**Background**

Municipal fire services need to put water on fires above the reach of ladders and hand-held jets. They are tendering for a hose-fed firefighting multirotor drone. The fire engine stays on the ground and pumps; the aircraft lifts the hose and aims the jet. About 100 a year are wanted.

**Goals**

- Carry a hose load of 165 kg.
- Deliver 440 L/min at 7 bar at the nozzle, with the jet leaving ahead of the rotors.
- Hover for 8 minutes with 30 m of filled hose, and for 4 minutes at full load, on one set of batteries.
- Keep thrust of at least 1.6 times the loaded weight with batteries nearly empty.
- Turn any number of times without twisting the hose.
- Let the hose go under full load within 5 s on command, and by hand on the ground.
- With the hose gone, land under control after losing one motor or one battery.
- Break a window pane before the jet is used.

**Constraints**

- Hose: 40 mm bore, 48 mm outside, 0.5 kg/m dry. Water arrives at 8 bar; the jet pipe must stand surges of 12 bar.
- The engine supplies water only, no electricity.
- Ready to fly: within 3.7 m square and 140 kg without hose.
- Stowed on the truck: within 1.6 m square and 1.0 m high. The jet pipe may travel separately.
- Opened out by hand without tools; take-off must be impossible unless everything is locked.
- Batteries changed without tools, each at most 20 kg.
- Touchdown at 1 m/s, without hose, leaves no permanent set.
- Rain and falling hose water.
- The maker builds industrial drones in short runs. Tooling must pay at this volume, and assembly is by hand.

## Design

**What the hose asks of the aircraft**

A metre of filled hose holds 1.26 kg of water and weighs 0.5 kg dry, so 1.76 kg/m. The 165 kg load is 94 m of it, or 1,620 N. My mass budget for the aircraft is 110 kg, but I now estimate nearer 126 kg, so I size on 126: 1,240 N empty and 2,860 N loaded.

The jet pushes back. 440 L/min through a 16 mm bore leaves at 36.5 m/s, and 7.33 kg/s × 36.5 m/s = 268 N. Loaded, the aircraft leans about 5° to hold that.

**Eight rotors on four arms**

Four single rotors can't survive a dead motor. Eight rotors in a ring can, but within 3.7 m they shrink to about 0.99 m, with 6.1 m² of disc. Four coaxial pairs in the same square could have 1.78 m rotors and 10.0 m². Counting each pair as one disc, the ring needs some 28% more power, and it has twice as many arms to fold.

I take pairs of 1,560 mm rotors on a 1,697 mm square. Neighbouring tips clear by 137 mm and the span is 3.26 m.

**Minutes in the air**

Full-load hover takes an estimated 49 kW. Two batteries of 66.6 V and 34 Ah hold 4.53 kWh; using 80% gives 4.4 minutes. Power goes as thrust to the 1.5, so 30 m of hose (1,760 N) takes 24 kW and gives 9 minutes.

One large battery is out: its cells alone weigh 21.6 kg against the 20 kg limit. Four batteries would add 21.6 kg of cells and take the aircraft to 148 kg, over its limit. So there are two, one on each side. They lift straight out between the rotor discs: the nearest cradle corner is about 875 mm from a rotor axis, and the disc reaches 780 mm.

**Motors without gears**

Each pair must lift 1,470 N at 2,400 rpm, which takes an estimated 67 N m on the upper rotor. The direct-drive outrunner gives 70 N m peak and 35 rated; loaded hover takes 33 (67 × 2,860 / 5,880). Its stator is 150 mm across and 40 long, so the shear at the gap is 23 kPa in hover and 50 kPa at peak. At 55 rpm/V, 2,400 rpm makes 43.6 V of back-EMF. With losses and the coils' inductance, full thrust takes an estimated 53 V, just under a flat battery's 54 V.

Two sealed 6005 bearings carry each shaft. A fan cap draws air through the windings and keeps rain off. At 800 a year it is moulded; bases and bells are turned and milled. The blades are bought carbon laminates.

**Arms that fold round the body**

Folded straight down, an outer arm would reach 737 mm below the arm plane, and the skids stand at 708. Folded up, it breaks the 1.0 m height. So the hinge pins are vertical and the arms wrap round the body by 120°. Stowed, the motors lie 623 mm from the middle planes; with an 89 mm fan rim that makes about 1.43 m square.

At full thrust the hinge carries 1,470 N × 0.644 m = 947 N m. Fork and knuckle are milled 7075. Their end faces abut, and a lever draws them shut over an adjustable strike pin, 2.5° past dead centre. A spring plunger locks the lever, and a switch blocks arming if it is open.

The arms are carbon tubes with 3 mm walls, 60 mm inboard and 55 outboard. At the root socket's mouth, 1,470 N × 0.858 m over 7,290 mm³ gives 173 MPa.

**A box frame on dowels**

Four milled corner blocks, four beams and two 4 mm decks make the frame. At the dowels the arm's moment is 1,470 N × 1.008 m, which the decks, 80 mm apart, take as 18.5 kN each. Screws in clearance holes would slip under that, so two 12 mm dowels per corner and deck carry it, with 193 MPa of bearing. The decks are laser-cut and their dowel holes bored on the mill.

**A fixed lance, aimed by the whole aircraft**

A steered nozzle looks attractive until the recoil is off-centre. Turned 30° at 1.69 m ahead, it yaws the aircraft with 268 × 0.5 × 1.69 = 226 N m, or 28 N m for each of eight motors that are giving about 33. I fix the lance and aim by heading and height. Its tip stands 1,690 mm ahead of the centre and the rotor discs end at 1,628. The 38 × 2 mm aluminium tube sees 10 MPa of hoop stress at 12 bar. It screws into the elbow block, and a sponge-lined ring on the front brace steadies it. A bought four-tube window breaker lies on a tray above.

**Letting go under load**

The hose hangs on a brass swivel tail that turns on a washer over a hardened shoe. The shoe stands on a sliding gate, on both sides of the hose's axis, so that it comes free evenly. The gate bears 1,620 N of hose and 1,005 N of water (8 bar on 40 mm). Worn bare, with friction of 0.3 and 0.4 on its faces, it needs 1,840 N.

A crank of 4 mm radius moves it by 8 mm. That takes up to 9.2 N m, pin friction included, from a servo rated at 10 and good for 20 at peak. Half a turn at 45°/s takes 4 s. A lever on the crank is meant to do the same by hand. Shut, the crank is at dead centre, so the gate can't creep.

**Legs and skids**

Each side is one bent 32 × 1.2 mm 42CrMo4 tube, hardened after bending. The skid's middle is raised by 82 mm, so the 48 mm hose can lie under it. Moulded tees join two braces to the legs.

**Current, cables and water**

Loaded hover draws 49,000 / 54 / 2 = 454 A from each battery when it is nearly flat. That is only 9% under its switch's 500 A, on an estimated power, so the switch's heat must be tested. Copper busbars feed eight controllers, each through its own 175 A fuse. The harness runs inside the arm, with two loose turns that pay out as it folds. Slit rubber seals go round leads that already have their plugs on. The bay has gaskets, and each belly hatch a drain valve.

Nose and hood are printed in nylon, since one a machine doesn't pay for a mould. Cradles, battery lids, pod covers and tees are moulded.

**Putting it together and keeping it going**

Blocks and beams go loosely on the lower deck, then busbars, upper deck and landing gear, and the frame is tightened. Avionics, hangers, elbow, cradles, lance and nose follow. The outer arms come complete with motors and controllers; their power plugs are reached through the belly hatches, and their signal plugs under the hood. Propellers, batteries, gate, hose and release servo go on last.

**Check against the brief**

- 165 kg load: met on calculated thrust, 5,880 N against 2,860 N. No motor has been measured.
- Thrust reserve of 1.6: about 1.8 with flat batteries, which sag below 54 V at full current; an estimate to be tested. Even 1.6 draws some 850 A (8 × 52 N m × 222 rad/s / 54 V / 2) through each battery's 600 A fuse; how long it holds must be worked out, and a larger one fitted if that is too short.
- 440 L/min at 7 bar: not shown. Water runs through the elbow's 26 mm bore at 13.8 m/s, and the sharp bend there costs about 1 bar, all there is between 8 and 7. The bores must be widened and all losses worked out, then tested. Jet ahead of the rotors: met by 62 mm.
- 8 and 4 minutes: 9 and 4.4 on energy, to be tested. At full load the cells may warm by 28 to 37 K, and the pack calls the landing at 55 °C, so a warm battery shortens the flight. If it warms by the full 37 K, which is still to be measured, it must start at 21 °C or less to last 4 minutes (55 − 37 × 4 / 4.4). So the charger must chill it in warm weather, from a supply of its own: the engine gives no electricity, and the aircraft needs none from it.
- Turning without twist: the swivel has no end stop, but under load its washer's friction twists the hose a little before it turns; to be tested.
- Release in 5 s: 4 s by the servo's speed, to be tested under load. A worn gate leaves only 8% of rated torque. By hand: to be tested, since the lever must turn the servo's gears too; if they don't yield, a clutch is needed.
- Landing after a failure: one battery needs some 14 kW, or 260 A at 54 V. A lone rotor must lift 310 N. Control is to be tested.
- Window breaking: to be tested.
- 12 bar surge: met in the lance tube, with 10 MPa where its 6061-T6 yields at 240; joints to be pressure-tested.
- 3.7 m square: met, 3.26 m wide and 3.32 m long with the lance. Stowed: met, 1.43 m square and 0.90 m high, lance off.
- 140 kg: 126 kg estimated, to be weighed. Batteries: about 15 kg each, to be weighed; changed without tools, met by a catch that is pulled by hand.
- Opening by hand: no tool is needed as drawn; the estimated 55 N on each latch lever is to be tested. Arming block: missed in part. Switches watch the four latch levers, but not their plungers, the battery catches or the hose gate. Each of these seven needs a switch that blocks arming too, at the cost of more wiring.
- 1 m/s touchdown and rain: to be tested.
- Tooling: not shown to pay; mould prices, for 200 cradles to 800 fan caps a year, must be set against printing. Assembly is by hand.

Weak spots: motor peak torque is only 4% above an estimated need. That stays open: 1.6 times the loaded weight takes 52 N m (67 × 1.6 × 2,860 / 5,880), but a bench run must confirm it, and hover's 33 against the rated 35. If either fails, the stator must be longer. The controllers' transistors would reach an estimated 172 °C of their 175 if full thrust were held, so it is for seconds only. The fuses may melt sooner: 67 N m at 2,400 rpm takes 253 A at 66.6 V, even without losses, through a fuse of 175. So the flight board must cut all eight controllers back together, by current and time as well as temperature; the thrust then left has to be tested. There is no water valve on board, so the pump operator must shut off after a release. The loose end can strike people before he does, so an excess-flow valve at the engine's outlet must act first; its setting has to be tested, and the hose will fill more slowly. It can't stop the hose from falling, so nobody may stand underneath. The stop button isolates the aircraft on the ground; turning rotors are stopped by radio. If the link fails there, the flight board must stop them itself.

Still missing from the model below:
- Needed before release: the seven switches, the wider water bores, the engine's valve, the controllers' cut-back, the rotor stop and the charger's chiller.

design.py (build123d, millimetres) builds the pieces and their assembly, and ends with product, the parts list, where each made piece names the folder of its shop programs. Its other words: bodies: what moves as one, the first standing still; joins: how the copies of a body hold; joints: a tree, each at 0 in the pose drawn; stops: copies that meet at the end of a range; loops: pins that close a linkage; cables: drawn only; order: each copy with the way it comes from, and how far; show: about six seconds of the product at work; carries: the load of its use; yearly: how many are made in a year; spec: the ratings, loads, sizes and flows of such a product; drives: what moves each axis; tools: tool points with their payload; balances: it walks, flies, swims or balances. Part 1 of 5:

FILE: design.py
"""Hose-fed firefighting drone: four folding arms, eight coaxial rotors, two packs and a fixed lance.

The nose points to -y. Heights are measured from the plane of the arms. On an arm, x runs outward and +y is its anticlockwise side.
"""

import math
from functools import cache

from build123d import *


HOVER = 1500  # the plane of the arms above the lower end of the hose
PITCH = {3: 0.5, 4: 0.7, 5: 0.8, 6: 1.0, 8: 1.25, 10: 1.5}  # ISO metric coarse
CLEAR = {3: 3.4, 4: 4.5, 5: 5.5, 6: 6.6, 8: 9.0}  # ISO 273 medium
GLUE = 0.2  # on the diameter of a bonded tube
DRAFT = 0.55  # of cores and slides
BORE_STOCK = 0.45  # that an extrusion keeps on the faces that must fit
LEAD = 0.5  # lead-in chamfer
CABLE_SQUEEZE = 0.5  # by which a rubber grip's hole is smaller than its cable
SLIT, SEAL_GRIP = 0.2, 1.5  # the cut by which a seal opens for plugged leads, and the oversize that shuts it again and squeezes the rubber
GASKET_T, GASKET_GAP = 1, 0.8  # flat rubber, free and squeezed
FOAM_T, FOAM_GAP, PAD_T, PAD_GAP = 3, 2, 8, 5.8  # thin and thick foam, free and squeezed

# Centre frame
FRAME_HALF, FRAME_H, DECK_T = 180, 76, 4
BEAM_L, BEAM_T, BEAM_SCREW_X, BEAM_SCREW_Z, BEAM_HOLE = 210, 8, 96, 22, 22.3
BEAM_POCKETS, BEAM_POCKET_W, BEAM_POCKET_H, BEAM_POCKET_DEPTH = (41.5, 72.5), 21, 60, 5
BEAM_EDGE_SCREW_X, BEAM_EDGE_THREAD_L, BEAM_LEDGE_W, BEAM_LEDGE_T = 57, 10, 5, 2.5
ROOT_R, BLOCK_W, BLOCK_SLOT, BLOCK_WEB = 300, 88, 56, 53
WING_END, WING_T = 78, 20  # where a corner block lies behind a beam
DECK_SCREW_R, DECK_SCREW_Y, DECK_LOBE_R = (212, 250), 36, 262
DECK_DOWEL_R, DECK_DOWEL_Y, DECK_DOWEL_D, DECK_DOWEL_L, DECK_DOWEL_DEPTH, DECK_DOWEL_HOLE = 192, 37, 12, 24, 18, 12.2
DRAIN_HOLE, BELLY_WAY_R, PAYLOAD_CABLE_D, BUS_GUARD_R = 8, 4.5, 4, 75
POST_D, POST_THREAD_L, HATCH_Y, HATCH_L, HATCH_W, HATCH_RIM, HATCH_T = 12, 13, 120, 100, 56, 12, 2
DECK_TOP = FRAME_H / 2 + DECK_T
BEAM_IN = FRAME_HALF - BEAM_T

# Arm root
INNER_D, OUTER_D, TUBE_WALL = 60, 55, 3
SOCKET_D, SOCKET_L, SOCKET_SPIGOT, SOCKET_LIP, SOCKET_LOBE_R, SOCKET_LOBE_L = 70, 42, 45, 5, 10, 34
SOCKET_BOLT_Y, SOCKET_BOLT_Z, SOCKET_BOLT_SEAT = 31, 29, 25
CABLE_WAY = 44  # bore through root and hinge
ROOT_CLOCK_X, CLOCK_HOLE = 20, 5.1  # a screw sets the roll of every bonded tube end

# Fold hinge, measured from the faces that abut
FOLD_R, FOLD_PIN_Y, FOLD_PIN_D, FOLD_RANGE = 556, 38, 12, 120
HINGE_H, HINGE_BACK, HINGE_SIDE, HINGE_EDGE = 70, 33, 34, 6
FORK_L, FORK_BODY, FORK_NECK_D, FORK_TUBE_END, FORK_TAPER, LUG_R, LUG_GAP, LUG_PLAY = 112, 100, 65.8, 50, 25, 13, 45, 0.2
FORK_POCKET_X, FORK_POCKET_L, FORK_POCKET_H, FORK_POCKET_DEPTH, FORK_WEB_X, FORK_WEB_T = -33, 24, 32, 9, -52, 6
KNUCKLE_L, KNUCKLE_BODY, KNUCKLE_NECK_D, KNUCKLE_TUBE_END, KNUCKLE_H, KNUCKLE_SLIT = 104, 52, 65, 30, 43, 3.2
LATTICE_X, LATTICE_L, LATTICE_H, LATTICE_RIB, LATTICE_FLOOR = 34, 30, 36, 3.5, 32  # the crossed ribs on the eye's flank
SWING_R = LUG_R + 1.5  # room for the other half's eye
FOLD_SHOULDER_L, FOLD_THREAD_L, SLEEVE_D = 75, 16, 16
FOLD_SPRINGS, FOLD_SPRING_T, FOLD_SPRING_FREE, FOLD_SPRING_FITTED = 3, 1.5, 5.05, 4.65  # nested, DIN 2093 A 25
SLEEVE_PROUD = FOLD_SHOULDER_L - HINGE_H - FOLD_SPRING_FITTED
BUSH_D, BUSH_L, BUSH_FLANGE = 14, 12, 20  # ISO 3547
COLLAR_X, COLLAR_W, COLLAR_D, COLLAR_EAR, COLLAR_SCREW_Z, COLLAR_EAR_T, COLLAR_GAP = 71, 24, 75, 52, 44, 11, 2
COLLAR_RIB_W, COLLAR_RIB_H = 10, 2
CLOCK_SCREW_X, KNUCKLE_CLOCK_X = -74, 41
GRIP_T, SEAL_T, SEAL_GAP, SUPPLY_D, SUPPLY_Y, SUPPLY_Z, CAN_D, CAN_Z, SWITCH_D, SLACK_TURNS, SLACK_SWELL = 5, 3, 2.4, 8, 8, 4.5, 4.5, 12.5, 3, 2, 9.5  # the harness in an arm

# Latch
LATCH_Y, RIB_H, RIB_R, RIB_END, LATCH_PIN_D = -42, 54, 8, -48, 8
LEVER_X, STRIKE_X, PLUNGER_X, PLUNGER_Y, SENSOR_X = 22, -12, -26, -43, -38
LEVER_TAIL, LEVER_HOOK_END, LEVER_TIP, LEVER_WEB, LEVER_GAP, LEVER_H, LEVER_EDGE = 14, -66, -104, 8, 1, 72, 10
LATCH_PIN_L, STRIKE_D, STRIKE_THROW, STRIKE_SLOT_W, STRIKE_SLOT_DEPTH, STRIKE_GROOVE, STRIKE_SCREW_L = 70, 10, 0.5, 1.5, 2, 0.5, 6
LEVER_RANGE = 2 * math.degrees(math.atan2(RIB_R + LEVER_GAP, LEVER_TAIL))
LEVER_BACK = -RIB_R - LEVER_GAP - LEVER_WEB
PLUNGER_D, PLUNGER_PIN, PLUNGER_SPIGOT, PLUNGER_REACH, PLUNGER_STROKE = 12, 8, 8.5, 6, 7
PLUNGER_LUG, PLUNGER_LUG_W, PLUNGER_LUG_T, OVER_CENTRE = -17, 9, 2.5, 2.5
SENSOR_D, SENSOR_L = 6.5, 14

# Speed controllers; on the case, z points away from the tube
ESC_R, ESC_L, ESC_H, ESC_T, ESC_WALL, ESC_ROOM, ESC_FIN = 1003, 154, 80, 36, 2.5, 27, 5
ESC_BAND_X, ESC_BAND_W, ESC_BAND_RISE = -5, 26, 3
ESC_GROOVES, ESC_GROOVE_W = (-46, -38, -30, 20, 28, 36, 44, 52), 5.2
ESC_SCREW_X, ESC_SCREW_Y, ESC_SCREW_SEAT = 69, 32, 31
ESC_LAMP_X, ESC_LAMP_W, ESC_LAMP_H = -62, 14, 48
ESC_PORT_X, ESC_PORT_D, ESC_SLOT_X, ESC_SLOT_W = -65, 6, -67, 3  # the arm lamp's plug passes the case's floor, and its lead the board
ESC_BOARD_L, ESC_BOARD_W, ESC_BOARD_T, ESC_PAD_T, ESC_BOSS_R, ESC_LEDGE = 146, 72, 1.2, 0.5, 5.5, 9
ESC_BOARD_SCREW_AT = [(-57, 32), (0, 32), (68, 19.5)]
ESC_SUPPLY_AT, ESC_BRIDGE_X, ESC_BRIDGE_PITCH, ESC_TERMINAL_H = (-60, 6.5), 39, 23.5, 6
ESC_CAN_AT, ESC_LAMP_AT, ESC_LIGHT_AT = (-52, 21), (-68.5, -20), (-61, -20)
PHASE_D, PHASE_PITCH, PHASE_Z, GROMMET_L, GROMMET_HOLE = 6.5, 18, 12, 18, 10
SADDLE_L, SADDLE_W, SADDLE_H, SADDLE_WALL, SADDLE_BOLT_X = 154, 68, 80, 2.2, 45
SADDLE_VENTS, SADDLE_VENT_X, SADDLE_VENT_PITCH, SADDLE_VENT_L, SADDLE_VENT_DEPTH = 9, -12, 11, 36, 3
FEED_SLOT_X, FEED_SLOT_L, FEED_SLOT_H = -52, 40, 28  # the supply's way out of the tube
FEED_CAN_AT, FEED_LIGHT_AT, LIGHT_D, LIGHT_Y = (4, 8), (11, -7), 2.5, 12

# Pod
MOTOR_R, MOTOR_Z = 1200, 80
BRACKET_L, CHEEK_IN, CHEEK_T, BRACKET_RING, BRACKET_WEB, BRACKET_PAD = 92, 38, 5, 63, 18, 33
CHEEK_WINDOW_L, CHEEK_WINDOW_H, CHEEK_WINDOW_Z = 42, 26, 47
FOOT_X, FOOT_W, FOOT_H, FOOT_SCREW = 36, 15, 23, 15
COVER_FRONT, COVER_BACK, COVER_W, COVER_H, COVER_WALL, COVER_CORNER, COVER_EDGE, COVER_DRAFT = 80, -48, 92.9, 149, 2.5, 19, 14, 0.6
WING_H, WING_X, COVER_RIM_X, COVER_RIM_Z = 52, 28, 48, 54
COVER_SLOT_Z, COVER_SLOT_L, COVER_SLOT_H, COVER_SCREW_X, COVER_SCREW_Z = 27, 40, 7, 38, 20
CHEEK_OUT = CHEEK_IN + CHEEK_T

# Motor, measured from the underside of its base
BASE_D, BASE_FLOOR, BASE_RIM, BASE_RIM_T, BASE_VENTS, BASE_VENT_W = 161, 2.5, 7, 3, 18, 16
BEARING_D, BEARING_BORE, BEARING_W, BEARING_Z, BEARING_SHOULDER, BEARING_BOSS = 47, 25, 12, (-4, 34), 42, 54  # 6005
BEARING_SEAT_D = BEARING_D - 0.03  # the middle of P7, with retaining compound, so that the hot aluminium still grips
SPACER_D, SHAFT_SHORT = 31, 0.5
STATOR_D, STATOR_BORE, STATOR_Z, STATOR_H, STATOR_SLOTS, COIL_W, COIL_END = 150, 120, 9, 40, 36, 10, 4
BASE_POCKETS, BASE_POCKET_D, BASE_RIB, STATOR_SEAT_H, LEAD_R, LEAD_ANGLE = 6, 116, 2.5, 25, 68, 10
BASE_DRAIN_R, BASE_DRAIN_D = 54, 5
YOKE_D, YOKE_BORE, YOKE_Z, YOKE_H = 163, 156.4, 8, 44
AIR_GAP, MAGNETS = 0.6, 42
BELL_D, BELL_RIM_T, BELL_DISC, BELL_HUB_D, BELL_TOP = 176, 3, 60, 68, 72
BELL_SOCKET, BELL_RING_D, BELL_RING_T, BELL_EDGE, BELL_SLOPE_R = 5, 168, 2, 58, (70, 77)
BELL_RELIEF_R, BELL_RELIEF_DEPTH, BELL_WINDOWS, BELL_WINDOW_R, BELL_SPOKE = (21, 76), 3, 6, 37, 13
YOKE_PINS, YOKE_PIN_D, YOKE_PIN_L, YOKE_PIN_R, YOKE_NOTCH_W, YOKE_NOTCH_DEPTH, YOKE_LEAD = 3, 2.5, 10, 79.5, 3, 4.5, 1.2
SHAFT_SEAT_D, SHAFT_HEAD_D, SHAFT_HEAD_T, SHAFT_PILOT_D, SHAFT_PILOT_H, RETAINER_T = 31, 37, 4, 20, 4, 4
CAP_D, CAP_RIM_Z, CAP_TOP_Z, CAP_WALL, CAP_VANES, CAP_VANE_IN, CAP_SCREW_R = 178, 58, 68, 2.4, 24, 84.5, 50
YOKE_TOP = YOKE_Z + YOKE_H
MAGNET_BORE, MAGNET_Z, MAGNET_H = STATOR_D + 2 * AIR_GAP, STATOR_Z, STATOR_H
BELL_RIM_Z = YOKE_TOP - BELL_SOCKET

# Hub and blades
PIVOT_X, PIVOT_D, HUB_W, HUB_LOWER_T, HUB_UPPER_T, HUB_SCREW, HUB_END_R = 55, 12, 54, 10, 5, 18, 17
BLADE_ROOT_R, HUB_GAP, WASHER_D, WASHER_T = 24, 15, 32, 0.5
DISC_D, DISC_BORE, DISC_T, DISC_FREE, DISC_GAP = 25, 12.2, 0.7, 1.6, 1.1  # DIN 2093 C 25
BLADE_ROOT_T = HUB_GAP - 2 * WASHER_T - DISC_GAP
BLADE_Z = BELL_TOP + HUB_LOWER_T + WASHER_T + BLADE_ROOT_T / 2
BLADE_ROWS = [  # from the pivot: station, leading edge, trailing edge, thickness, angle
    (0, 21, -21, 10, 0), (25, 22, -22, 10.5, 0), (55, 23, -28, 11, 5), (95, 29, -50, 11, 13), (135, 35, -73, 11, 18), (185, 38, -82, 11, 19), (270, 38, -82, 11, 17),
    (370, 36, -76, 10, 14.5), (480, 33, -68, 9, 12.5), (590, 28, -57, 7.5, 10.5), (680, 20, -43, 5.5, 9), (725, 6, -32, 3.5, 8)]
AEROFOIL = [(0, 0), (0.03, 0.9), (0.25, 1.5), (0.65, 0.8), (1, 0)]  # control points: chord, thickness
BLADE_LAND, BLADE_CAMBER = 1, 0.9  # thickness left at both edges; the mean line's rise, in half thicknesses
ROTOR_ANGLES = (75, 105)  # between blades and arm, on alternate arms

# Landing gear
LEG_D, LEG_WALL, LEG_BEND, LEG_TOP, LEG_TOP_Z, SKID_Z, LEG_SLOPE = 32, 1.2, 48, 163, -54, -692, 0.385
HUMP_FOOT, HUMP_TOP, HUMP_RISE = 270, 192, 82
LEG_SOCKET_W, LEG_SOCKET_DEPTH, LEG_FLANGE_T, LEG_FLANGE_R = 42, 46, 8, (201, 260)
BRACE_D, BRACE_WALL, BRACE_BEND, FRONT_BRACE_Z, REAR_BRACE_Z, BRACE_SHORT = 28, 2, 62, -300, -415, 26
CRANK_OUT, CRANK_IN, CRANK_Y, CRANK_Z = 150, 60, -184, -320
TEE_D, TEE_L, TEE_STUB_D, TEE_STUB_L, TEE_EAR, TEE_EAR_W, TEE_SCREW_Z, TEE_WEB_END, TEE_EAR_T = 39, 100, 35, 84, 32, 14, 24, 50, 4  # in two halves

# Packs and cradles, measured from a cradle's middle; +x is outboard
HANGER_T, HANGER_TOP, HANGER_WING, HANGER_WING_Z, HANGER_STEM = 6, 34, 141, (-80, -125), 38
CRADLE_X, CRADLE_W, CRADLE_L, CRADLE_TOP, CRADLE_H, CRADLE_WALL, CRADLE_CORNER, CRADLE_DRAFT = 272, 120, 296, 8, 273, 3, 15, 0.5
WINDOW_Y, WINDOW_L, WINDOW_H, WINDOW_TOP, WINDOW_PITCH, WINDOW_ROWS = 68, 102, 36, -10, 59, 4
END_WINDOW_W, END_WINDOW_H, END_WINDOW_Z, BAND_Z, BAND_H = 42, 48, (-82, -200), -55, 3
CRADLE_WEBS, CRADLE_WEB_T = [(130, (-59, -125), (-90, -114)), (24, (-182, -220), (-201,))], 3.4  # y, the web's ends in z, its screws
SHELF_W, SHELF_T, SHELF_L = 50, 8, 60
MOUTH_W, MOUTH_H, KEY_X, KEY_T, KEYWAY_X, KEYWAY_W = 2, 4, -64, 4, -67.5, 12
PACK_W, PACK_L, PACK_CORNER, PACK_WALL, PACK_RIB, PACK_RIB_PITCH, PACK_FOOT_T = 108, 284, 12, 3.2, 3, 24, 3
PACK_SCREW_X, PACK_SCREW_Y, PACK_LATCH_Z, PACK_POST_W = 36, 136.5, -16, 15
CATCH_HOLE, CATCH_DEPTH, CATCH_BOSS_D, INSERT_D, INSERT_L = 9.5, 5, 19, 5.6, 5.8
SIDE_SCREW_X, SIDE_SCREW_Y, LID_EAR_W, LID_NOTCH_W, PACK_GASKET_T, PACK_GASKET_GAP, LINER_T = 51, 48, 10, 7.6, 2, 1.6, 1
TONGUE_W, TONGUE_FULL, TONGUE_L, TONGUE_OUT, TONGUE_X, TONGUE_Y = 8, 22, 40, 2.6, 22, 96
LID_TOP, LID_CREST, LID_WALL, LID_DRAFT, LID_HORN_Y, LID_NOSE_W, LID_SKIRT_Z, LID_SKIRT_T = 50, 67, 3, 1.2, 78, 71, 36, 1
FINS, FIN_PITCH, FIN_T, FIN_H, SINK_L, SINK_FLANGE_T, HORN_RIB_X, HORN_RIB_H = 5, 7.5, 2, 6, 66, 2, (16, 42), 4
WAKE_X, WAKE_D, VENT_X, VENT_D = -27, 12, -1, 16
WELL_X, WELL_L, HANDLE_SPAN, HANDLE_H, HANDLE_D = (-36, 47), 158, 130, 67, 19  # MIL-STD-1472: 48 x 111 for the hand
HANDLE_WASHER_D, HANDLE_WASHER_T, LID_WASHER_D, LID_WASHER_T = 20, 1.25, 9, 0.8  # DIN 522 and ISO 7089, so that the lid doesn't creep
CELLS, CELL_T, CELL_SPACER, END_PLATE_T, CELL_GUARD_T = 18, 13.8, 0.8, 3, 0.5
PLUG_X, PLUG_W, PLUG_L, PLUG_Z, PLUG_POLE, PLUG_SCREW_Y, PLUG_GAP = 140, 28, 64, 47, 18, 44, FOAM_GAP
PLUG_PIN_D, PLUG_PIN_L, SNOUT_W, SNOUT_L = 12, 20, 22, 58
BMS_Y, BMS_L, BMS_W, BMS_H, BMS_TERMINAL_H, FUSE_PITCH, FUSE_BLADE_T = -105.5, 72, 40, 36, 5, 50.8, 1.8  # a MEGA fuse
PACK_BOTTOM = CRADLE_TOP - CRADLE_H + CRADLE_WALL

# Power and avionics
BUS_HALF, BUS_T, BUS_PLUS_Z, BUS_GAP, BUS_POST, BUS_TAB_W, BUS_LOBE_W = 63, 3, -20, 20, 26, 24, 30
ARM_FUSE_R, ARM_FUSE_Y, ARM_SOCKET_R, ARM_SOCKET_STEP, ARM_SOCKET_W, ARM_TERMINAL_R, FEED_FUSE_Y, FEED_FUSE_L = 54, 11, (96, 140), 115, 42, 127, 64, 46
HOOD_W, HOOD_Y, HOOD_TOP, HOOD_WALL, HOOD_SCREW_X, HOOD_SCREW_Y = 198, (-100, 168), 75, 2.5, 91, (-86, 138)
FLIGHT_Y, FLIGHT_L, FLIGHT_W, POWER_Y, POWER_L, POWER_W, BOARD_T, BOARD_LIFT, BOARD_INSET, DAMPER_D = 38, 124, 80, 114, 150, 60, 1.6, 6, 4.5, 7
SIDE_SOCKET_X, SIDE_SOCKET_PITCH, FRONT_SOCKET_Y, NOSE_SOCKET_X, MODULE_SOCKET_X, FEED_SOCKET_Y = 56, 10, -34.5, (-20, -10, 0, 10, 20), 36, 33  # on the flight board
INNER_SOCKET_X, PAYLOAD_SOCKET_Y, PACKS_SOCKET_Y, COAX_SOCKET_Y, SOCKET_H = 45.5, (0, -11, 12), 10, 28, 4.2
INLET_Y, OUTLET_Y, STOP_SOCKET_AT, PACK_SOCKET_AT, LINK_SOCKET_Y, POWER_SOCKET_H = 22, -23, (3.7, 12), (70, -14), -3, 11  # on the power board
COMPUTER_AT, RADIO_AT, MODULE_LUG, MODULE_LUG_T, RISER_X, RISER_W, RISER_L = (-54, -48), (44, -48), 36, 4, 84, 22, 84
GNSS_AT, FEED_HOLE_Y = (128, 92), 153
PORT_W, PORT_TOP, PORT_LAP, PORT_X, PORT_Z, PORT_CABLE_D, HOOD_GASKET_W = 42, 62, 5, (-15, -5, 5, 15), (50, 57), 4, 3  # where the nose's cables enter the hood

# Nose
TOWER_W, TOWER_FRONT, TOWER_TOP, TOWER_BOTTOM, TOWER_CHIN, TOWER_CREST, TOWER_TAIL, TOWER_EDGE = 80, -326, 118, -68, 52, -205, 62, 8
NOSE_WALL, NOSE_WING, NOSE_WING_Y, NOSE_WING_Z, NOSE_KEEL, FACE_DEPTH, FACE_END = 2.5, 88, -202, (34, -42), -79, 9, -268
NOSE_SCREW_X, NOSE_SCREW_Z, FACE_SCREW_X, FACE_SCREW_Z = 20, 24, 31, (38, -14)
LIDAR_Z, LIDAR_D, CAMERA_Z, CAMERA_D, CAMERA_Y, SENSOR_SCREW_X = 76, 50, -2, 28, -319, 21
OVAL_Y, OVAL_Z, OVAL_D, OVAL_T = -250, 2, 88, 2
SEAM_W, SEAM_DEPTH = 2, 1
COMPASS_AT, COMPASS_D, COMPASS_H, RADAR_PORT_AT = (-255, 85), 30, 8, (-195, 60)  # y, z
RADAR_PORT_D, LAMP_PORT_D = 12, 9  # each passes a lead with its plug on
RADAR_AT, RADAR_D, RADAR_H, RADAR_SCREW_R = (102, -262), 118, 90, 28
LAMP_Y, LAMP_Z, LAMP_W, LAMP_H, LAMP_T, LAMP_BRACKET_T, LAMP_SCREW_X = -238, -99, 82, 48, 40, 2, 24

# Water path and window breaker
CROSS_Z, CROSS_H, CROSS_W, CROSS_SCREW_Y, CELL_SCREW, CROSS_THREAD_L = -262, 30, 60, 17, 18, 18
LOAD_CELL_H, LOAD_CELL_W, LOAD_CELL_L, ELBOW_SCREW_X, ELBOW_SCREW_Y = 32, 78, 100, 30, 40
ELBOW_W, ELBOW_Y, ELBOW_STEP_Z, ELBOW_BOTTOM, ELBOW_KEEL, ELBOW_EYE_AT, ELBOW_EYE_D = 80, (-62, 52), -366, -387, 61.6, (-18, -312), 8
HOSE_Y, HOSE_D, HOSE_BORE, FERRULE_Z, FERRULE_L, FERRULE_D, FERRULE_CRIMP = 22, 48, 40, -424, 36, 52, 0.8
TAIL_D, TAIL_FLANGE_D, TAIL_FLANGE_T, TAIL_SPIGOT_D, TAIL_SPIGOT_L, TAIL_BORE, TAIL_END = 45, 52, 4, 40, 7.5, 30, -470
KEEPER_T, KEEPER_FRONT, KEEPER_BACK, KEEPER_SCREW_X, KEEPER_SCREW_Y, THRUST_T = 9, -46, 80, 35.5, (-10, 43), 1
LINER_D, GATE_T, GATE_PLAY, GATE_BAR, HOOK_X, HOOK_L = 44, 4, 0.3, 7, 22, 7
SHOE_T, SHOE_FRONT, SHOE_EAR, SHOE_PLAY, CLIP_D, CLIP_T, CLIP_GROOVE = 5, 31, 7, 0.5, 48, 1, 0.7
RELEASE_Y, RELEASE_R, RELEASE_T, RELEASE_H, RELEASE_PIN_D, RELEASE_HUB_D, RELEASE_LEVER, CROSS_PIN_D, CROSS_PIN_L = 74, 4, 8, 18, 10, 26, 70, 4, 24
SERVO_W, SERVO_H, SERVO_SHAFT_D, SERVO_LUG_T, SERVO_SCREW_X, SERVO_SCREW_Z = 40, 56, 12, 4, 27, (-320, -346)
LANCE_Z, LANCE_D, LANCE_WALL, LANCE_BORE, NOZZLE_Y, NOZZLE_TIP = -358, 38, 2, 26, -1548, -1690
FITTING_THREAD, FITTING_PITCH, FITTING_THREAD_L, FITTING_PILOT_D, FITTING_L, FITTING_COLLAR, FITTING_SPIGOT = 36, 1.5, 18, 33, 32, 6, 45
NOZZLE_GRIP_D, NOZZLE_GRIP_L, NOZZLE_CONE_D, NOZZLE_TIP_D, NOZZLE_BORE = 50, 36, 41, 25, 16
RING_D, RING_W, CLAMP_W, CLAMP_L, CLAMP_SCREW_Y = 52, 22, 40, 54, 21
RING_BORE, RING_SLEEVE_T = 44, 4.2
TRAY_Z, TRAY_T, TRAY_W, TRAY_FRONT, TRAY_NOTCH, TRAY_SCREW_X = -287, 3, 220, -294, 100, 82
BREAKER_W, BREAKER_H, BREAKER_Y, BREAKER_SCREW_X, BREAKER_SCREW_Y = 160, 41, (-287, -130), 66, (-268, -150)
BARRELS, BARREL_PITCH, BARREL_D, BARREL_TIP, BARREL_THREAD, BARREL_THREAD_L = 4, 33, 18, -355, 14, 15
TAIL_FLOAT = 0.3  # end play of the swivel
ELBOW_TOP, GATE_TOP = CROSS_Z - LOAD_CELL_H, ELBOW_BOTTOM - GATE_PLAY
TAIL_Z = GATE_TOP + SHOE_T + THRUST_T + TAIL_FLANGE_T

BASE = (Align.CENTER, Align.CENTER, Align.MIN)
TOP = (Align.CENTER, Align.CENTER, Align.MAX)
UP, DOWN = (0, 0, 1), (0, 0, -1)
BOTH = (1, -1)


# Features that many pieces share

def seat(at, normal=UP):
    """A place on a face, with z pointing out of it."""
    return Plane(at, z_dir=normal).location


def bore(places, d, depth):
    with Locations(*places):
        Cylinder(d / 2, depth, align=TOP, mode=Mode.SUBTRACT)


def tapped(places, d, depth):
    """Blind threads, drilled three pitches deeper."""
    bore(places, d, depth)
    bore(places, round(d - PITCH[d], 1), depth + 3 * PITCH[d])


def lifted(places, by):
    return [place * Pos(0, 0, by) for place in places]


def span(x, y, z, mode=Mode.ADD):
    """A box between two values on each axis."""
    with Locations(tuple(sum(pair) / 2 for pair in (x, y, z))):
        Box(*(abs(b - a) for a, b in (x, y, z)), mode=mode)


def centred(size, at=0):
    return at - size / 2, at + size / 2


def outline(points, plane=Plane.XY):
    """A sketch through corners (u, v) or (u, v, radius)."""
    with BuildSketch() as sketch:
        with BuildLine():
            Polyline(*[p[:2] for p in points], close=True)
        make_face()
        for u, v, radius in (p for p in points if len(p) == 3):
            fillet(sketch.vertices().sort_by_distance((u, v, 0))[0], radius)
    face = sketch.sketch.face()
    return plane * (face if face.normal_at().Z > 0 else -face)


def both_sides(points, axis=1):
    """Half an outline, and its mirror image; axis: the coordinate that changes sign."""
    return points + [tuple(-v if k == axis else v for k, v in enumerate(p)) for p in reversed(points) if p[axis]]


def turned(points):
    """A round piece from its half section (radius, z)."""
    with BuildPart() as piece:
        revolve(outline(points, Plane.XZ), Axis.Z)
    return piece.part


def groove(r, middle, width, depth):
    """Corners of a groove in a rising profile."""
    return [(r, middle - width / 2), (r - depth, middle - width / 2), (r - depth, middle + width / 2), (r, middle + width / 2)]


def tube(outer, inner, length):
    with BuildPart() as piece:
        Cylinder(outer / 2, length, align=BASE)
        Hole(inner / 2)
    return piece.part


def slab(length, width, thickness):
    with BuildPart() as piece:
        Box(length, width, thickness, align=BASE)
    return piece.part


def sectors(count, radii, rib, corner):
    """Windows between two radii, parted by straight ribs."""
    with BuildSketch() as sketch:
        Circle(radii[1])
        Circle(radii[0], mode=Mode.SUBTRACT)
        with PolarLocations(sum(radii) / 2, count):
            Rectangle(radii[1], rib, mode=Mode.SUBTRACT)
        fillet(sketch.vertices(), corner)
    return sketch.sketch


def cable_ways(ways, to):
    """In a seal's sketch: a tight hole for each cable (x, y, diameter), and a slit from it along y to an edge, by which the seal goes round leads that have their plugs on."""
    for x, y, d in ways:
        with Locations((x, y)):
            Circle((d - CABLE_SQUEEZE) / 2, mode=Mode.SUBTRACT)
        with Locations((x, (y + to) / 2)):
            Rectangle(SLIT, abs(to - y), mode=Mode.SUBTRACT)


def flat_edges(piece, axis, value):
    """The edges that lie in one plane across an axis."""
    k = (Axis.X, Axis.Y, Axis.Z).index(axis)
    return piece.edges().filter_by(lambda e: all(abs(tuple(e @ t)[k] - value) < 1e-4 for t in (0, 0.3, 0.6, 1)))


def bent(points, radius, d, wall):
    """A tube through corner points, with one bend radius."""
    with BuildPart() as piece:
        with BuildLine() as path:
            FilletPolyline(*points, radius=radius)
        with BuildSketch(Plane(points[0], z_dir=Vector(points[1]) - Vector(points[0]))):
            Circle(d / 2)
            Circle(d / 2 - wall, mode=Mode.SUBTRACT)
        sweep(path=path.wire())
    return piece.part


# Standard parts

def socket_screw(d, length, button=False):
    """ISO 4762 cap screw or ISO 7380 button head."""
    head, high, key = ({3: (5.7, 1.65, 2), 4: (7.6, 2.2, 2.5), 5: (9.5, 2.75, 3), 6: (10.5, 3.3, 4), 8: (14, 4.4, 5)} if button else
                       {3: (5.5, 3, 2.5), 4: (7, 4, 3), 5: (8.5, 5, 4), 6: (10, 6, 5), 8: (13, 8, 6)})[d]
    crown = [(head / 2, 0.15 * high), (0.4 * head, 0.65 * high), (0.65 * key, high)] if button else [(head / 2, 0.9 * high), (0.45 * head, high)]
    with BuildPart() as piece:
        add(turned([(0, -length), (0.4 * d, -length), (d / 2, 0.1 * d - length), (d / 2, 0), (head / 2, 0), *crown, (0, high)]))
        with BuildSketch(Plane.XY.offset(high)):
            RegularPolygon(key / 2, 6, major_radius=False)
        extrude(amount=-0.55 * high, mode=Mode.SUBTRACT)
    return piece.part


def countersunk_screw(d, length):
    """ISO 10642."""
    return turned([(0, -length), (d / 2, -length), (d / 2, -0.62 * d), (1.12 * d, 0), (0, 0)])


def tapping_screw(d, length):
    return turned([(0, -length), (0.1 * d, -length), (d / 2, 0.8 * d - length), (d / 2, 0), (0.95 * d, 0), (0.95 * d, 0.45 * d), (0.65 * d, 0.8 * d), (0, 0.8 * d)])


def lock_nut(d):
    """ISO 7040."""
    flats, body, high = {4: (7, 3.2, 5), 6: (10, 5.2, 7), 8: (13, 6.8, 9.2), 10: (16, 8.4, 11.4)}[d]
    with BuildPart() as piece:
        with BuildSketch():
            RegularPolygon(flats / 2, 6, major_radius=False)
        extrude(amount=body)
        Cylinder(0.45 * flats, high, align=BASE)
        Hole(d / 2)
    return piece.part


def shoulder_screw(shoulder, thread):
    """Low head, 12 mm shoulder (f7), M10."""
    r = 6 - 0.015
    with BuildPart() as piece:
        add(turned([(0, 6), (8.4, 6), (9, 5.4), (9, 0), (r, 0), (r, -shoulder), (5, -shoulder), (5, -shoulder - thread), (0, -shoulder - thread)]))
        with BuildSketch(Plane.XY.offset(6)):
            RegularPolygon(3, 6, major_radius=False)
        extrude(amount=-4, mode=Mode.SUBTRACT)
    return piece.part


def grub_screw(d, length):
    """ISO 4026."""
    return turned([(0, -length), (0.38 * d, -length), (d / 2, 0.12 * d - length), (d / 2, 0), (0, 0)])


def disc_spring():
    """At its free height. Fitted, it presses with some 520 N, which gives a blade 1 N m of friction."""
    return turned([(DISC_D / 2, 0), (DISC_D / 2, DISC_T), (DISC_BORE / 2, DISC_FREE), (DISC_BORE / 2, DISC_FREE - DISC_T)])


def dowel(d, length):
    """ISO 2338 or ISO 8734."""
    return turned([(0, 0), (0.4 * d, 0), (d / 2, 0.1 * d), (d / 2, length - 0.1 * d), (0.4 * d, length), (0, length)])


def o_ring(inner, cord):
    with BuildPart() as piece:
        Torus((inner + cord) / 2, cord / 2)
    return piece.part


# Centre frame

def diagonal(x, y):
    """A point of the frame's plan as an arm sees it: outward, sideways."""
    return (x + y) / math.sqrt(2), (y - x) / math.sqrt(2)


WING_ROOT = BEAM_IN - BLOCK_W / math.sqrt(2)
DECK_SEATS = [(r, s * DECK_SCREW_Y) for r in DECK_SCREW_R for s in BOTH]
DOWEL_SEATS = [(DECK_DOWEL_R, s * DECK_DOWEL_Y) for s in BOTH]
BLOCK_DOWELS = [seat((r - ROOT_R, y, s * FRAME_H / 2), (0, 0, s)) for r, y in DOWEL_SEATS for s in BOTH]
SOCKET_BOLTS = [(a * SOCKET_BOLT_Y, b * SOCKET_BOLT_Z) for a in BOTH for b in BOTH]
BEAM_BOLTS = [(a * BEAM_SCREW_X, b * BEAM_SCREW_Z) for a in BOTH for b in BOTH]
NOSE_BOLTS = [(a * NOSE_SCREW_X, b * NOSE_SCREW_Z) for a in BOTH for b in BOTH]
WHIP_BOLTS = [(x, y) for x, y in NOSE_BOLTS if y > 0]
QUARTERS = [Rot(0, 0, 45 + 90 * k) for k in range(4)]
WING_SEAT = diagonal(BEAM_IN, BEAM_SCREW_X)
WING_THREADS = [seat((WING_SEAT[0] - ROOT_R, s * WING_SEAT[1], z * BEAM_SCREW_Z), (1, -s, 0)) for s in BOTH for z in BOTH]


def make_corner_block():
    """Takes an arm's root socket, two beams, both decks and a leg; the harness runs through its slot. Its faces are bedded in flange sealant.

    Two dowels in each deck take the 18.5 kN of shear that full thrust makes there. They stand 18 from the deck's edge and bear on its whole thickness, with 193 MPa.
    """
    wing_in = BEAM_IN - WING_T
    plan = [(ROOT_R, -BLOCK_W / 2), (*diagonal(BEAM_IN, WING_ROOT), 10), (*diagonal(BEAM_IN, WING_END), 3), (*diagonal(wing_in, WING_END), 3),
            (*diagonal(wing_in, wing_in - BLOCK_SLOT / math.sqrt(2)), 10), (ROOT_R - BLOCK_WEB, -BLOCK_SLOT / 2, 10)]
    with BuildPart() as piece:
        extrude(outline(both_sides([(r - ROOT_R, *rest) for r, *rest in plan])), FRAME_H / 2, both=True)
        front = seat((0, 0, 0), (1, 0, 0))
        bore([front], SOCKET_D + 0.05, SOCKET_SPIGOT + SEAL_GAP)
        chamfer(flat_edges(piece, Axis.X, 0).filter_by(GeomType.CIRCLE), LEAD)
        bore([front], CABLE_WAY, BLOCK_WEB + 10)
        tapped([seat((0, y, z), (1, 0, 0)) for y, z in SOCKET_BOLTS], 8, 18)
        tapped([seat((r - ROOT_R, y, s * FRAME_H / 2), (0, 0, s)) for r, y in DECK_SEATS for s in BOTH], 6, 14)
        bore(BLOCK_DOWELS, DECK_DOWEL_D - 0.02, DECK_DOWEL_DEPTH)
        bore(BLOCK_DOWELS, DECK_DOWEL_D - 0.3, DECK_DOWEL_DEPTH + 2)
        bore(WING_THREADS, 8, WING_T + 1)
    return piece.part


BEAM_EDGE_THREADS = [seat((a * BEAM_EDGE_SCREW_X, b * FRAME_H / 2, BEAM_T / 2), (0, b, 0)) for a in BOTH for b in BOTH]
BEAM_LEDGES = [Plane((0, s * (FRAME_H / 2 - FOAM_GAP), -BEAM_LEDGE_W / 2), x_dir=(1, 0, 0), z_dir=(0, s, 0)).location for s in BOTH]


def beam(threads=(), button=False):
    """One of the four sides of the frame; z points outward. Both decks are screwed to its edges, and behind each edge a ledge holds a gasket against the deck."""
    with BuildPart() as piece:
        Box(BEAM_L, FRAME_H, BEAM_T, align=BASE)
        with Locations(*BEAM_LEDGES):
            Box(2 * WING_END - 1, BEAM_LEDGE_W, BEAM_LEDGE_T, align=TOP)
        tapped(BEAM_EDGE_THREADS, 4, BEAM_EDGE_THREAD_L)
        with BuildSketch(Plane.XY.offset(BEAM_T)):
            with Locations(*[(s * x, 0) for x in BEAM_POCKETS for s in BOTH]):
                RectangleRounded(BEAM_POCKET_W, BEAM_POCKET_H, 6)
        extrude(amount=-BEAM_POCKET_DEPTH, mode=Mode.SUBTRACT)
        bore([Pos(x, y, BEAM_T) for x, y in BEAM_BOLTS], CLEAR[8], BEAM_T)
        if threads:
            bore([Pos(x, y, BEAM_T) for x, y in threads], 5, BEAM_T)
        if button:
            bore([Pos(0, 0, BEAM_T)], BEAM_HOLE, BEAM_T)  # IEC 60947-5-1 panel hole
    return piece.part


def make_beam():
    """The rear one holds the stop button and the link antennas."""
    return beam(WHIP_BOLTS, True)


def make_front_beam():
    return beam(NOSE_BOLTS)


def make_side_beam():
    return beam()


def make_deck_gasket():
    """Closed-cell; it runs from one corner block to the next"""
    return slab(2 * WING_END, BEAM_LEDGE_W, FOAM_T)


BUS_POSTS = [(a * BUS_POST, b * BUS_POST) for a in BOTH for b in BOTH]
PAYLOAD_HOLE, PAYLOAD_HOLE_D = (FRAME_HALF - 24, -50), 18
HOOD_SCREWS = [(s * HOOD_SCREW_X, y) for s in BOTH for y in HOOD_SCREW_Y]
PLUG_SCREWS = [(a * PLUG_X, b * PLUG_SCREW_Y) for a in BOTH for b in BOTH]
RADAR_SCREWS = [(RADAR_AT[0] + p.position.X, RADAR_AT[1] + p.position.Y) for p in PolarLocations(RADAR_SCREW_R, 3, 90).local_locations]
MODULE_SCREWS = [(x, y + s * MODULE_LUG) for x, y in (COMPUTER_AT, RADIO_AT) for s in BOTH]
GNSS_PLACES = [(s * GNSS_AT[0], GNSS_AT[1]) for s in BOTH]
ARM_SOCKET_FEET = [(sum(ARM_SOCKET_R) / 2, s * ARM_FUSE_Y) for s in BOTH]
DECK_HOLES, DECK_DOWELS, ARM_SOCKET_HOLES = ([tuple((quarter * Pos(*at)).position)[:2] for quarter in QUARTERS for at in seats] for seats in (DECK_SEATS, DOWEL_SEATS, ARM_SOCKET_FEET))
DECK_EDGE_HOLES = [at for a in BOTH for b in BOTH for at in ((a * BEAM_EDGE_SCREW_X, b * (BEAM_IN + BEAM_T / 2)), (b * (BEAM_IN + BEAM_T / 2), a * BEAM_EDGE_SCREW_X))]
BELLY_WAYS = PolarLocations(BELLY_WAY_R, 3).local_locations
DECK_THREADS = HOOD_SCREWS + MODULE_SCREWS
HATCHES = [Pos(0, s * HATCH_Y) for s in BOTH]
HATCH_SCREWS = [(a * HATCH_L / 3, b * (HATCH_W + HATCH_RIM) / 2) for a in BOTH for b in BOTH]
HATCH_THREADS = [hatch * Pos(x, y, DECK_T) for hatch in HATCHES for x, y in HATCH_SCREWS]


def board_holes(length, width, y=0):
    return [(a * (length / 2 - BOARD_INSET), y + b * (width / 2 - BOARD_INSET)) for a in BOTH for b in BOTH]


DAMPERS, STANDOFFS = board_holes(FLIGHT_L, FLIGHT_W, FLIGHT_Y), board_holes(POWER_L, POWER_W, POWER_Y)


def deck_plan():
    """The dowels' holes are bored on the mill, within 0.02, and have 0.2 of play. The blocks stay loose until both decks are on, and are screwed tight with that play taken up as thrust takes it up."""
    with BuildSketch() as sketch:
        Rectangle(2 * FRAME_HALF, 2 * FRAME_HALF)
        with PolarLocations(DECK_LOBE_R - 50, 4, 45):
            RectangleRounded(100, BLOCK_W, 4)
    return sketch.sketch


def make_lower_deck():
    """Through each of its two hatches a hand reaches the plugs of two arms"""
    with BuildPart() as piece:
        with BuildSketch():
            add(deck_plan())
            with Locations(*HATCHES):
                RectangleRounded(HATCH_L, HATCH_W, 20, mode=Mode.SUBTRACT)
        extrude(amount=DECK_T)
        for points, d in ((DECK_HOLES + [(0, 0)], CLEAR[6]), (DECK_DOWELS, DECK_DOWEL_HOLE), (DECK_EDGE_HOLES, CLEAR[4]), (BUS_POSTS + ARM_SOCKET_HOLES, CLEAR[5]), ([PAYLOAD_HOLE], PAYLOAD_HOLE_D)):
            bore([Pos(x, y, DECK_T) for x, y in points], d, DECK_T)
        bore(HATCH_THREADS, 4, DECK_T)
    return piece.part


def hatch_plan():
    with BuildSketch() as sketch:
        RectangleRounded(HATCH_L + 2 * HATCH_RIM, HATCH_W + 2 * HATCH_RIM, 2 * HATCH_RIM)
        with Locations(*HATCH_SCREWS):
            Circle(CLEAR[4] / 2, mode=Mode.SUBTRACT)
    return sketch.sketch


def make_hatch():
    with BuildPart() as piece:
        extrude(hatch_plan(), HATCH_T)
        Hole(DRAIN_HOLE / 2)
    return piece.part

def make_drain_valve():
    """One in each hatch, the lowest places of the bay: it lets water out, and none in. z = 0 is the hatch's inner face"""
    r = DRAIN_HOLE / 2 + 0.1
    return turned([(2, 0), (r, 0), (r, HATCH_T), (r + 2, HATCH_T), (r + 2, HATCH_T + 1.5), (3.2, HATCH_T + 1.5), (1, HATCH_T + 8), (0, HATCH_T + 8), (0, HATCH_T + 7), (2, HATCH_T + 1.5)])


def make_belly_seal():
    """Grips the payload's three cables, and ends flush with the floor"""
    r = (PAYLOAD_HOLE_D + SEAL_GRIP) / 2
    with BuildPart() as piece:
        add(turned([(0, 0), (r, 0), (r, -DECK_T), (r + 2, -DECK_T), (r + 2, -DECK_T - 3), (0, -DECK_T - 3)]))
        bore(BELLY_WAYS, PAYLOAD_CABLE_D - CABLE_SQUEEZE, 2 * DECK_T)
        with Locations(*BELLY_WAYS):
            Box(r, SLIT, 2 * DECK_T, align=(Align.MIN, Align.CENTER, Align.MAX), mode=Mode.SUBTRACT)
    return piece.part


def make_bus_guard():
    """Insulates the floor under the fuses' bolts"""
    with BuildPart() as piece:
        with BuildSketch():
            Circle(BUS_GUARD_R)
            Circle(POST_D / 2 + 0.5, mode=Mode.SUBTRACT)
            with Locations(*BUS_POSTS):
                Circle(9.5, mode=Mode.SUBTRACT)
        extrude(amount=CELL_GUARD_T)
    return piece.part


def make_hatch_gasket():
    with BuildPart() as piece:
        with BuildSketch():
            add(hatch_plan())
            RectangleRounded(HATCH_L, HATCH_W, 20, mode=Mode.SUBTRACT)
        extrude(amount=GASKET_T)
    return piece.part


def make_deck_post():
    """Thrust compresses the upper deck; the post ties its middle to the lower one, so that it can't buckle"""
    with BuildPart() as piece:
        Cylinder(POST_D / 2, FRAME_H)
        chamfer(piece.edges().filter_by(GeomType.CIRCLE), LEAD)
        tapped([seat((0, 0, s * FRAME_H / 2), (0, 0, s)) for s in BOTH], 6, POST_THREAD_L)
    return piece.part


def make_deck_grommet():
    r = PAYLOAD_HOLE_D / 2
    return turned([(r - 2, 2), (r + 2, 2), (r + 2, 0), (r - 0.05, 0), (r - 0.05, -DECK_T - 1), (r - 2, -DECK_T - 1)])


def make_upper_deck():
    """Carries the avionics, the pack sockets and, on a lobe, the radar"""
    with BuildPart() as piece:
        with BuildSketch():
            add(deck_plan())
            with Locations(RADAR_AT):
                SlotCenterPoint((0, 45), (0, 0), 76)
            with Locations(*[(s * PLUG_X, 0) for s in BOTH]):
                RectangleRounded(SNOUT_W + 1, SNOUT_L + 1, 2, mode=Mode.SUBTRACT)
            with Locations(*[(s * RISER_X, FLIGHT_Y) for s in BOTH]):
                RectangleRounded(RISER_W, RISER_L, 6, mode=Mode.SUBTRACT)
        extrude(amount=DECK_T)
        for points, d in ((DECK_HOLES + [(0, 0)], CLEAR[6]), (DECK_DOWELS, DECK_DOWEL_HOLE), (DECK_THREADS, 4), (DAMPERS + STANDOFFS, 3), (RADAR_SCREWS + PLUG_SCREWS + DECK_EDGE_HOLES, CLEAR[4]),
                          ([RADAR_AT], 11), (GNSS_PLACES, 12), ([(0, FEED_HOLE_Y)], PAYLOAD_HOLE_D)):
            bore([Pos(x, y, DECK_T) for x, y in points], d, DECK_T)
    return piece.part


# Arm

ROOT_CLOCK = seat((0, SOCKET_D / 2, ROOT_CLOCK_X), (0, 1, 0))


def root_sleeve():
    r, inner, end = SOCKET_D / 2, (INNER_D + GLUE) / 2, -SOCKET_SPIGOT
    return turned([(CABLE_WAY / 2, end), (r - LEAD, end), (r, end + LEAD), (r, SOCKET_L), (inner + 1, SOCKET_L), (inner, SOCKET_L - 1), (inner, end + SOCKET_LIP), (CABLE_WAY / 2, end + SOCKET_LIP)])


def make_root_socket():
    """Bonded on the inner tube and bolted to the corner block; z runs outward, y is up."""
    r = SOCKET_D / 2
    with BuildPart() as piece:
        add(root_sleeve())
        with BuildSketch() as lobes:
            Circle(r)
            for y, z in SOCKET_BOLTS:
                SlotCenterPoint((y * 0.8, z * 0.8), (y, z), 2 * SOCKET_LOBE_R)
            fillet(lobes.vertices().filter_by(lambda v: abs(math.hypot(v.X, v.Y) - r) < 0.01 and abs(v.Y) > 1), 6)
            Circle(r - 2, mode=Mode.SUBTRACT)
        extrude(amount=SOCKET_LOBE_L)
        tops = [Pos(y, z, SOCKET_LOBE_L) for y, z in SOCKET_BOLTS]
        bore(tops, CLEAR[8], SOCKET_LOBE_L)
        bore(tops, 14, SOCKET_LOBE_L - SOCKET_BOLT_SEAT)
        bore([ROOT_CLOCK], 5, SOCKET_D / 4)
    return piece.part


INNER_START = ROOT_R - SOCKET_SPIGOT + SOCKET_LIP
OUTER_START = FOLD_R + KNUCKLE_TUBE_END


def make_inner_tube():
    """z runs outward, y is up."""
    length = FOLD_R - FORK_TUBE_END - INNER_START
    with BuildPart() as piece:
        add(tube(INNER_D, INNER_D - 2 * TUBE_WALL, length))
        bore([seat((0, INNER_D / 2, r - INNER_START), (0, 1, 0)) for r in (ROOT_R + ROOT_CLOCK_X, FOLD_R + CLOCK_SCREW_X)], CLOCK_HOLE, 2 * TUBE_WALL)
    return piece.part


def make_outer_tube():
    with BuildPart() as piece:
        add(tube(OUTER_D, OUTER_D - 2 * TUBE_WALL, MOTOR_R + BRACKET_L / 2 - OUTER_START))
        bore([seat((0, OUTER_D, r - OUTER_START), (0, 1, 0)) for r in (ESC_R + SADDLE_BOLT_X, MOTOR_R)], 6.2, 2 * OUTER_D)
        bore([seat((0, OUTER_D / 2, KNUCKLE_CLOCK_X - KNUCKLE_TUBE_END), (0, 1, 0))], CLOCK_HOLE, 2 * TUBE_WALL)
        with BuildSketch(Plane.YZ):
            with Locations((0, ESC_R + FEED_SLOT_X - OUTER_START)):
                RectangleRounded(FEED_SLOT_H, FEED_SLOT_L, 8)
        extrude(amount=OUTER_D, both=True, mode=Mode.SUBTRACT)
    return piece.part


RIB_OUT = LATCH_Y - RIB_R
STRIKE_Y = LATCH_Y + STRIKE_THROW
STRIKE_LOCK = seat((0, STRIKE_Y, 0), (1, 0, 0))
STRIKE_LOCK_DEPTH = -STRIKE_X - (STRIKE_D / 2 - STRIKE_GROOVE) - STRIKE_SCREW_L
LUG_FACES = (-LUG_GAP / 2 - LUG_PLAY, LUG_GAP / 2)


def hinge_body(x):
    """The block of a hinge half between two stations, with its edge on the latch side rounded."""
    with BuildPart() as block:
        span(x, (-HINGE_BACK, HINGE_SIDE), centred(HINGE_H))
        fillet(block.edges().filter_by(Axis.X).group_by(Axis.Y)[0], HINGE_EDGE)
    return block.part


def flank_angle(root):
    """Where a lug's straight flank leaves its round end."""
    return math.acos(LUG_R / math.hypot(root, FOLD_PIN_Y - HINGE_SIDE)) - math.atan2(FOLD_PIN_Y - HINGE_SIDE, abs(root))


def hinge_eye(root):
    """The plan of a lug: round about the pin, and running out into the block's side at a station."""
    s, low = math.copysign(1, root), FOLD_PIN_Y - LUG_R
    start, middle, end = ((s * LUG_R * math.cos(a), FOLD_PIN_Y + LUG_R * math.sin(a)) for a in (flank_angle(root), math.pi, 1.25 * math.pi))
    with BuildSketch() as plan:
        with BuildLine():
            ThreePointArc(start, middle, end)
            Polyline(end, (-s * LUG_R * math.tan(math.pi / 8), low), (root, low), (root, HINGE_SIDE), start)
        make_face()
    return plan.sketch


def fork_cone():
    """The neck, and the taper that blends it into the block."""
    r, flare = FORK_NECK_D / 2, (FORK_BODY + 2 * LUG_R) * math.tan(math.radians(FORK_TAPER))
    return Rot(0, 90, 0) * turned([(0, -FORK_L), (r, -FORK_L), (r, -FORK_BODY), (r + flare, 2 * LUG_R), (0, 2 * LUG_R)])


def between_lugs(start, end, floor):
    """A pocket between the fork's lugs, with round corners at both ends."""
    low, high = LUG_FACES
    extrude(outline([(start, low, 3.2), (end, low, 3.2), (end, high, 3.2), (start, high, 3.2)], Plane.XZ.offset(-floor)), 3 * LUG_R, dir=(0, 1, 0), mode=Mode.SUBTRACT)


def make_fork():
    """The inner half of the fold hinge: two lugs for the pin, tied by a web, and a rib for the latch."""
    web = centred(FORK_WEB_T, FORK_WEB_X)
    with BuildPart() as piece:
        add(hinge_body((-FORK_L, 0)))
        extrude(hinge_eye(-FORK_BODY), HINGE_H / 2, both=True)
        between_lugs(-FORK_L, web[0], HINGE_SIDE)
        between_lugs(web[1], 2 * LUG_R, HINGE_SIDE)
        between_lugs(-SWING_R - 2.5, 2 * LUG_R, FOLD_PIN_Y - SWING_R)
        add(fork_cone(), mode=Mode.INTERSECT)
        span((RIB_END, 0), (RIB_OUT, -HINGE_BACK), centred(RIB_H))
        mouth = seat((-FORK_L, 0, 0), (-1, 0, 0))
        bore([mouth], INNER_D + GLUE, FORK_L - FORK_TUBE_END)
        chamfer(flat_edges(piece, Axis.X, -FORK_L), LEAD)
        bore([mouth], CABLE_WAY, FORK_L)
        with BuildSketch(Plane.XZ.offset(-HINGE_SIDE)):
            with Locations((FORK_POCKET_X, 0)):
                RectangleRounded(FORK_POCKET_L, FORK_POCKET_H, 6)
        extrude(amount=FORK_POCKET_DEPTH, mode=Mode.SUBTRACT)
        bore([Pos(0, FOLD_PIN_Y, HINGE_H / 2)], FOLD_PIN_D, HINGE_H / 2)
        bore([Pos(0, FOLD_PIN_Y, 0)], SLEEVE_D, HINGE_H / 2)
        bore([Pos(STRIKE_X, STRIKE_Y, RIB_H / 2)], STRIKE_D, RIB_H)
        bore([STRIKE_LOCK], 5, -STRIKE_X)
        bore([Pos(PLUNGER_X, PLUNGER_Y, RIB_H / 2)], PLUNGER_PIN + 0.3, PLUNGER_STROKE)
        bore([Pos(CLOCK_SCREW_X, 0, HINGE_H / 2)], 5, HINGE_H / 4)
        bore([seat((SENSOR_X, RIB_OUT, 0), (0, -1, 0))], SENSOR_D + 0.1, -RIB_OUT)
    return piece.part


def make_knuckle():
    """The outer half: a bushed eye, the lever's pivot, and a slit socket for the outer tube. Folded, its two shoulders lie on the flanks of the fork's lugs."""
    stop, wall, low = math.pi - flank_angle(FORK_BODY) - math.radians(FOLD_RANGE), SWING_R + 1, FOLD_PIN_Y - SWING_R
    shoulder = [(x, FOLD_PIN_Y + (LUG_R - x * math.cos(stop)) / math.sin(stop)) for x in (wall, wall + 4)]
    with BuildPart() as piece:
        add(hinge_body((0, KNUCKLE_BODY)))
        extrude(hinge_eye(KNUCKLE_BODY), HINGE_H / 2, both=True)
        notch = outline([(-wall, low), (wall, low, 9.5), *shoulder, (-wall, shoulder[1][1])])
        for s in BOTH:
            extrude(Pos(0, 0, s * KNUCKLE_H / 2) * notch, HINGE_H, dir=(0, 0, s), mode=Mode.SUBTRACT)
        rib_end = LEVER_X + RIB_R
        extrude(outline([(0, -HINGE_BACK), (0, RIB_OUT), (rib_end, RIB_OUT, RIB_R), (rib_end, -HINGE_BACK)]), RIB_H / 2, both=True)
        mouth = seat((KNUCKLE_L, 0, 0), (1, 0, 0))
        with Locations(mouth):
            Cylinder(KNUCKLE_NECK_D / 2, KNUCKLE_L - KNUCKLE_BODY, align=TOP)
        bore([mouth], OUTER_D + GLUE, KNUCKLE_L - KNUCKLE_TUBE_END)
        chamfer(flat_edges(piece, Axis.X, KNUCKLE_L), LEAD)
        bore([mouth], CABLE_WAY, KNUCKLE_L)
        with BuildSketch():
            with Locations((KNUCKLE_L, 0)):
                SlotOverall(2 * (KNUCKLE_L - KNUCKLE_BODY - 3), KNUCKLE_SLIT)
        extrude(amount=HINGE_H, both=True, mode=Mode.SUBTRACT)
        with BuildSketch(Plane.XZ.offset(-LATTICE_FLOOR)) as lattice:
            with Locations((LATTICE_X, 0)):
                Rectangle(LATTICE_L, LATTICE_H)
                for s in BOTH:
                    Rectangle(2 * LATTICE_H, LATTICE_RIB, rotation=s * math.degrees(math.atan2(LATTICE_H, LATTICE_L)), mode=Mode.SUBTRACT)
            fillet(lattice.vertices(), 2.6)
        extrude(amount=-2 * LUG_R, mode=Mode.SUBTRACT)
        bore([Pos(KNUCKLE_CLOCK_X, 0, HINGE_H / 2)], 5, HINGE_H / 4)
        bore([Pos(0, FOLD_PIN_Y, KNUCKLE_H / 2)], BUSH_D, KNUCKLE_H)
        bore([Pos(LEVER_X, LATCH_Y, RIB_H / 2)], LATCH_PIN_D - 0.03, RIB_H)
    return piece.part


def make_lever():
    """Straddles both ribs. Its slots hook over the strike pin and draw the hinge shut by 1. Their faces lean 2.5 degrees past dead centre, so that the load holds it shut; the tail stops it when open. The origin is its pivot.

    The hook is at a radius of 34 and the hand at 122, so that some 55 N shut it against the arm's weight.
    """
    inside, hook, tip = -RIB_R - LEVER_GAP, LEVER_HOOK_END - LEVER_X, LEVER_TIP - LEVER_X
    outside, strike = LEVER_BACK, STRIKE_X - LEVER_X
    with BuildPart() as piece:
        extrude(outline([(tip, outside), (LEVER_TAIL, outside), (LEVER_TAIL, inside), (5.6, RIB_R, 7.5), (hook, RIB_R, 4), (hook - 12, inside, 3.2), (tip, inside)]), LEVER_H / 2)
        fillet(piece.edges().filter_by(Axis.X).group_by(Axis.Z)[-1].sort_by(Axis.Y)[0], LEVER_EDGE)
        side = [(tip, LEVER_H / 4, 10), (2 * hook - tip, 0.75 * LEVER_H), (2 * LEVER_TAIL, 0.75 * LEVER_H)]
        extrude(outline(both_sides(side), Plane.XZ), -outside + 1, both=True, mode=Mode.INTERSECT)
        mirror(about=Plane.XY)
        span((tip, 2 * LEVER_TAIL), (inside, 2 * RIB_R), centred(RIB_H + 0.4), Mode.SUBTRACT)
        near, floor = strike - LATCH_PIN_D / 2, -LATCH_PIN_D / 2 - 0.3
        far, lean = near + LATCH_PIN_D + 1.5, math.tan(math.radians(OVER_CENTRE))
        extrude(outline([(near - 0.8, RIB_R + 1), (near + lean * (RIB_R - 2), RIB_R - 2), (near + lean * floor, floor, 3.5), (far, floor, 3.5), (far + 1, RIB_R + 1)]), LEVER_H, both=True, mode=Mode.SUBTRACT)
        bore([Pos(0, 0, LEVER_H / 2)], LATCH_PIN_D + 0.03, LEVER_H)
        bore([Pos(PLUNGER_X - LEVER_X, PLUNGER_Y - LATCH_Y, LEVER_H / 2)], PLUNGER_D, LEVER_H / 2)
        bore([Pos(PLUNGER_X + PLUNGER_LUG - LEVER_X, PLUNGER_Y - LATCH_Y, LEVER_H / 2)], 4, LEVER_H / 2)
    return piece.part


def strike_blank():
    r, end = STRIKE_D / 2 - 0.03, LATCH_PIN_L / 2
    return turned([(0, -end), (r, -end), *groove(r, 0, 5.4, STRIKE_GROOVE), (r, end), (0, end)])
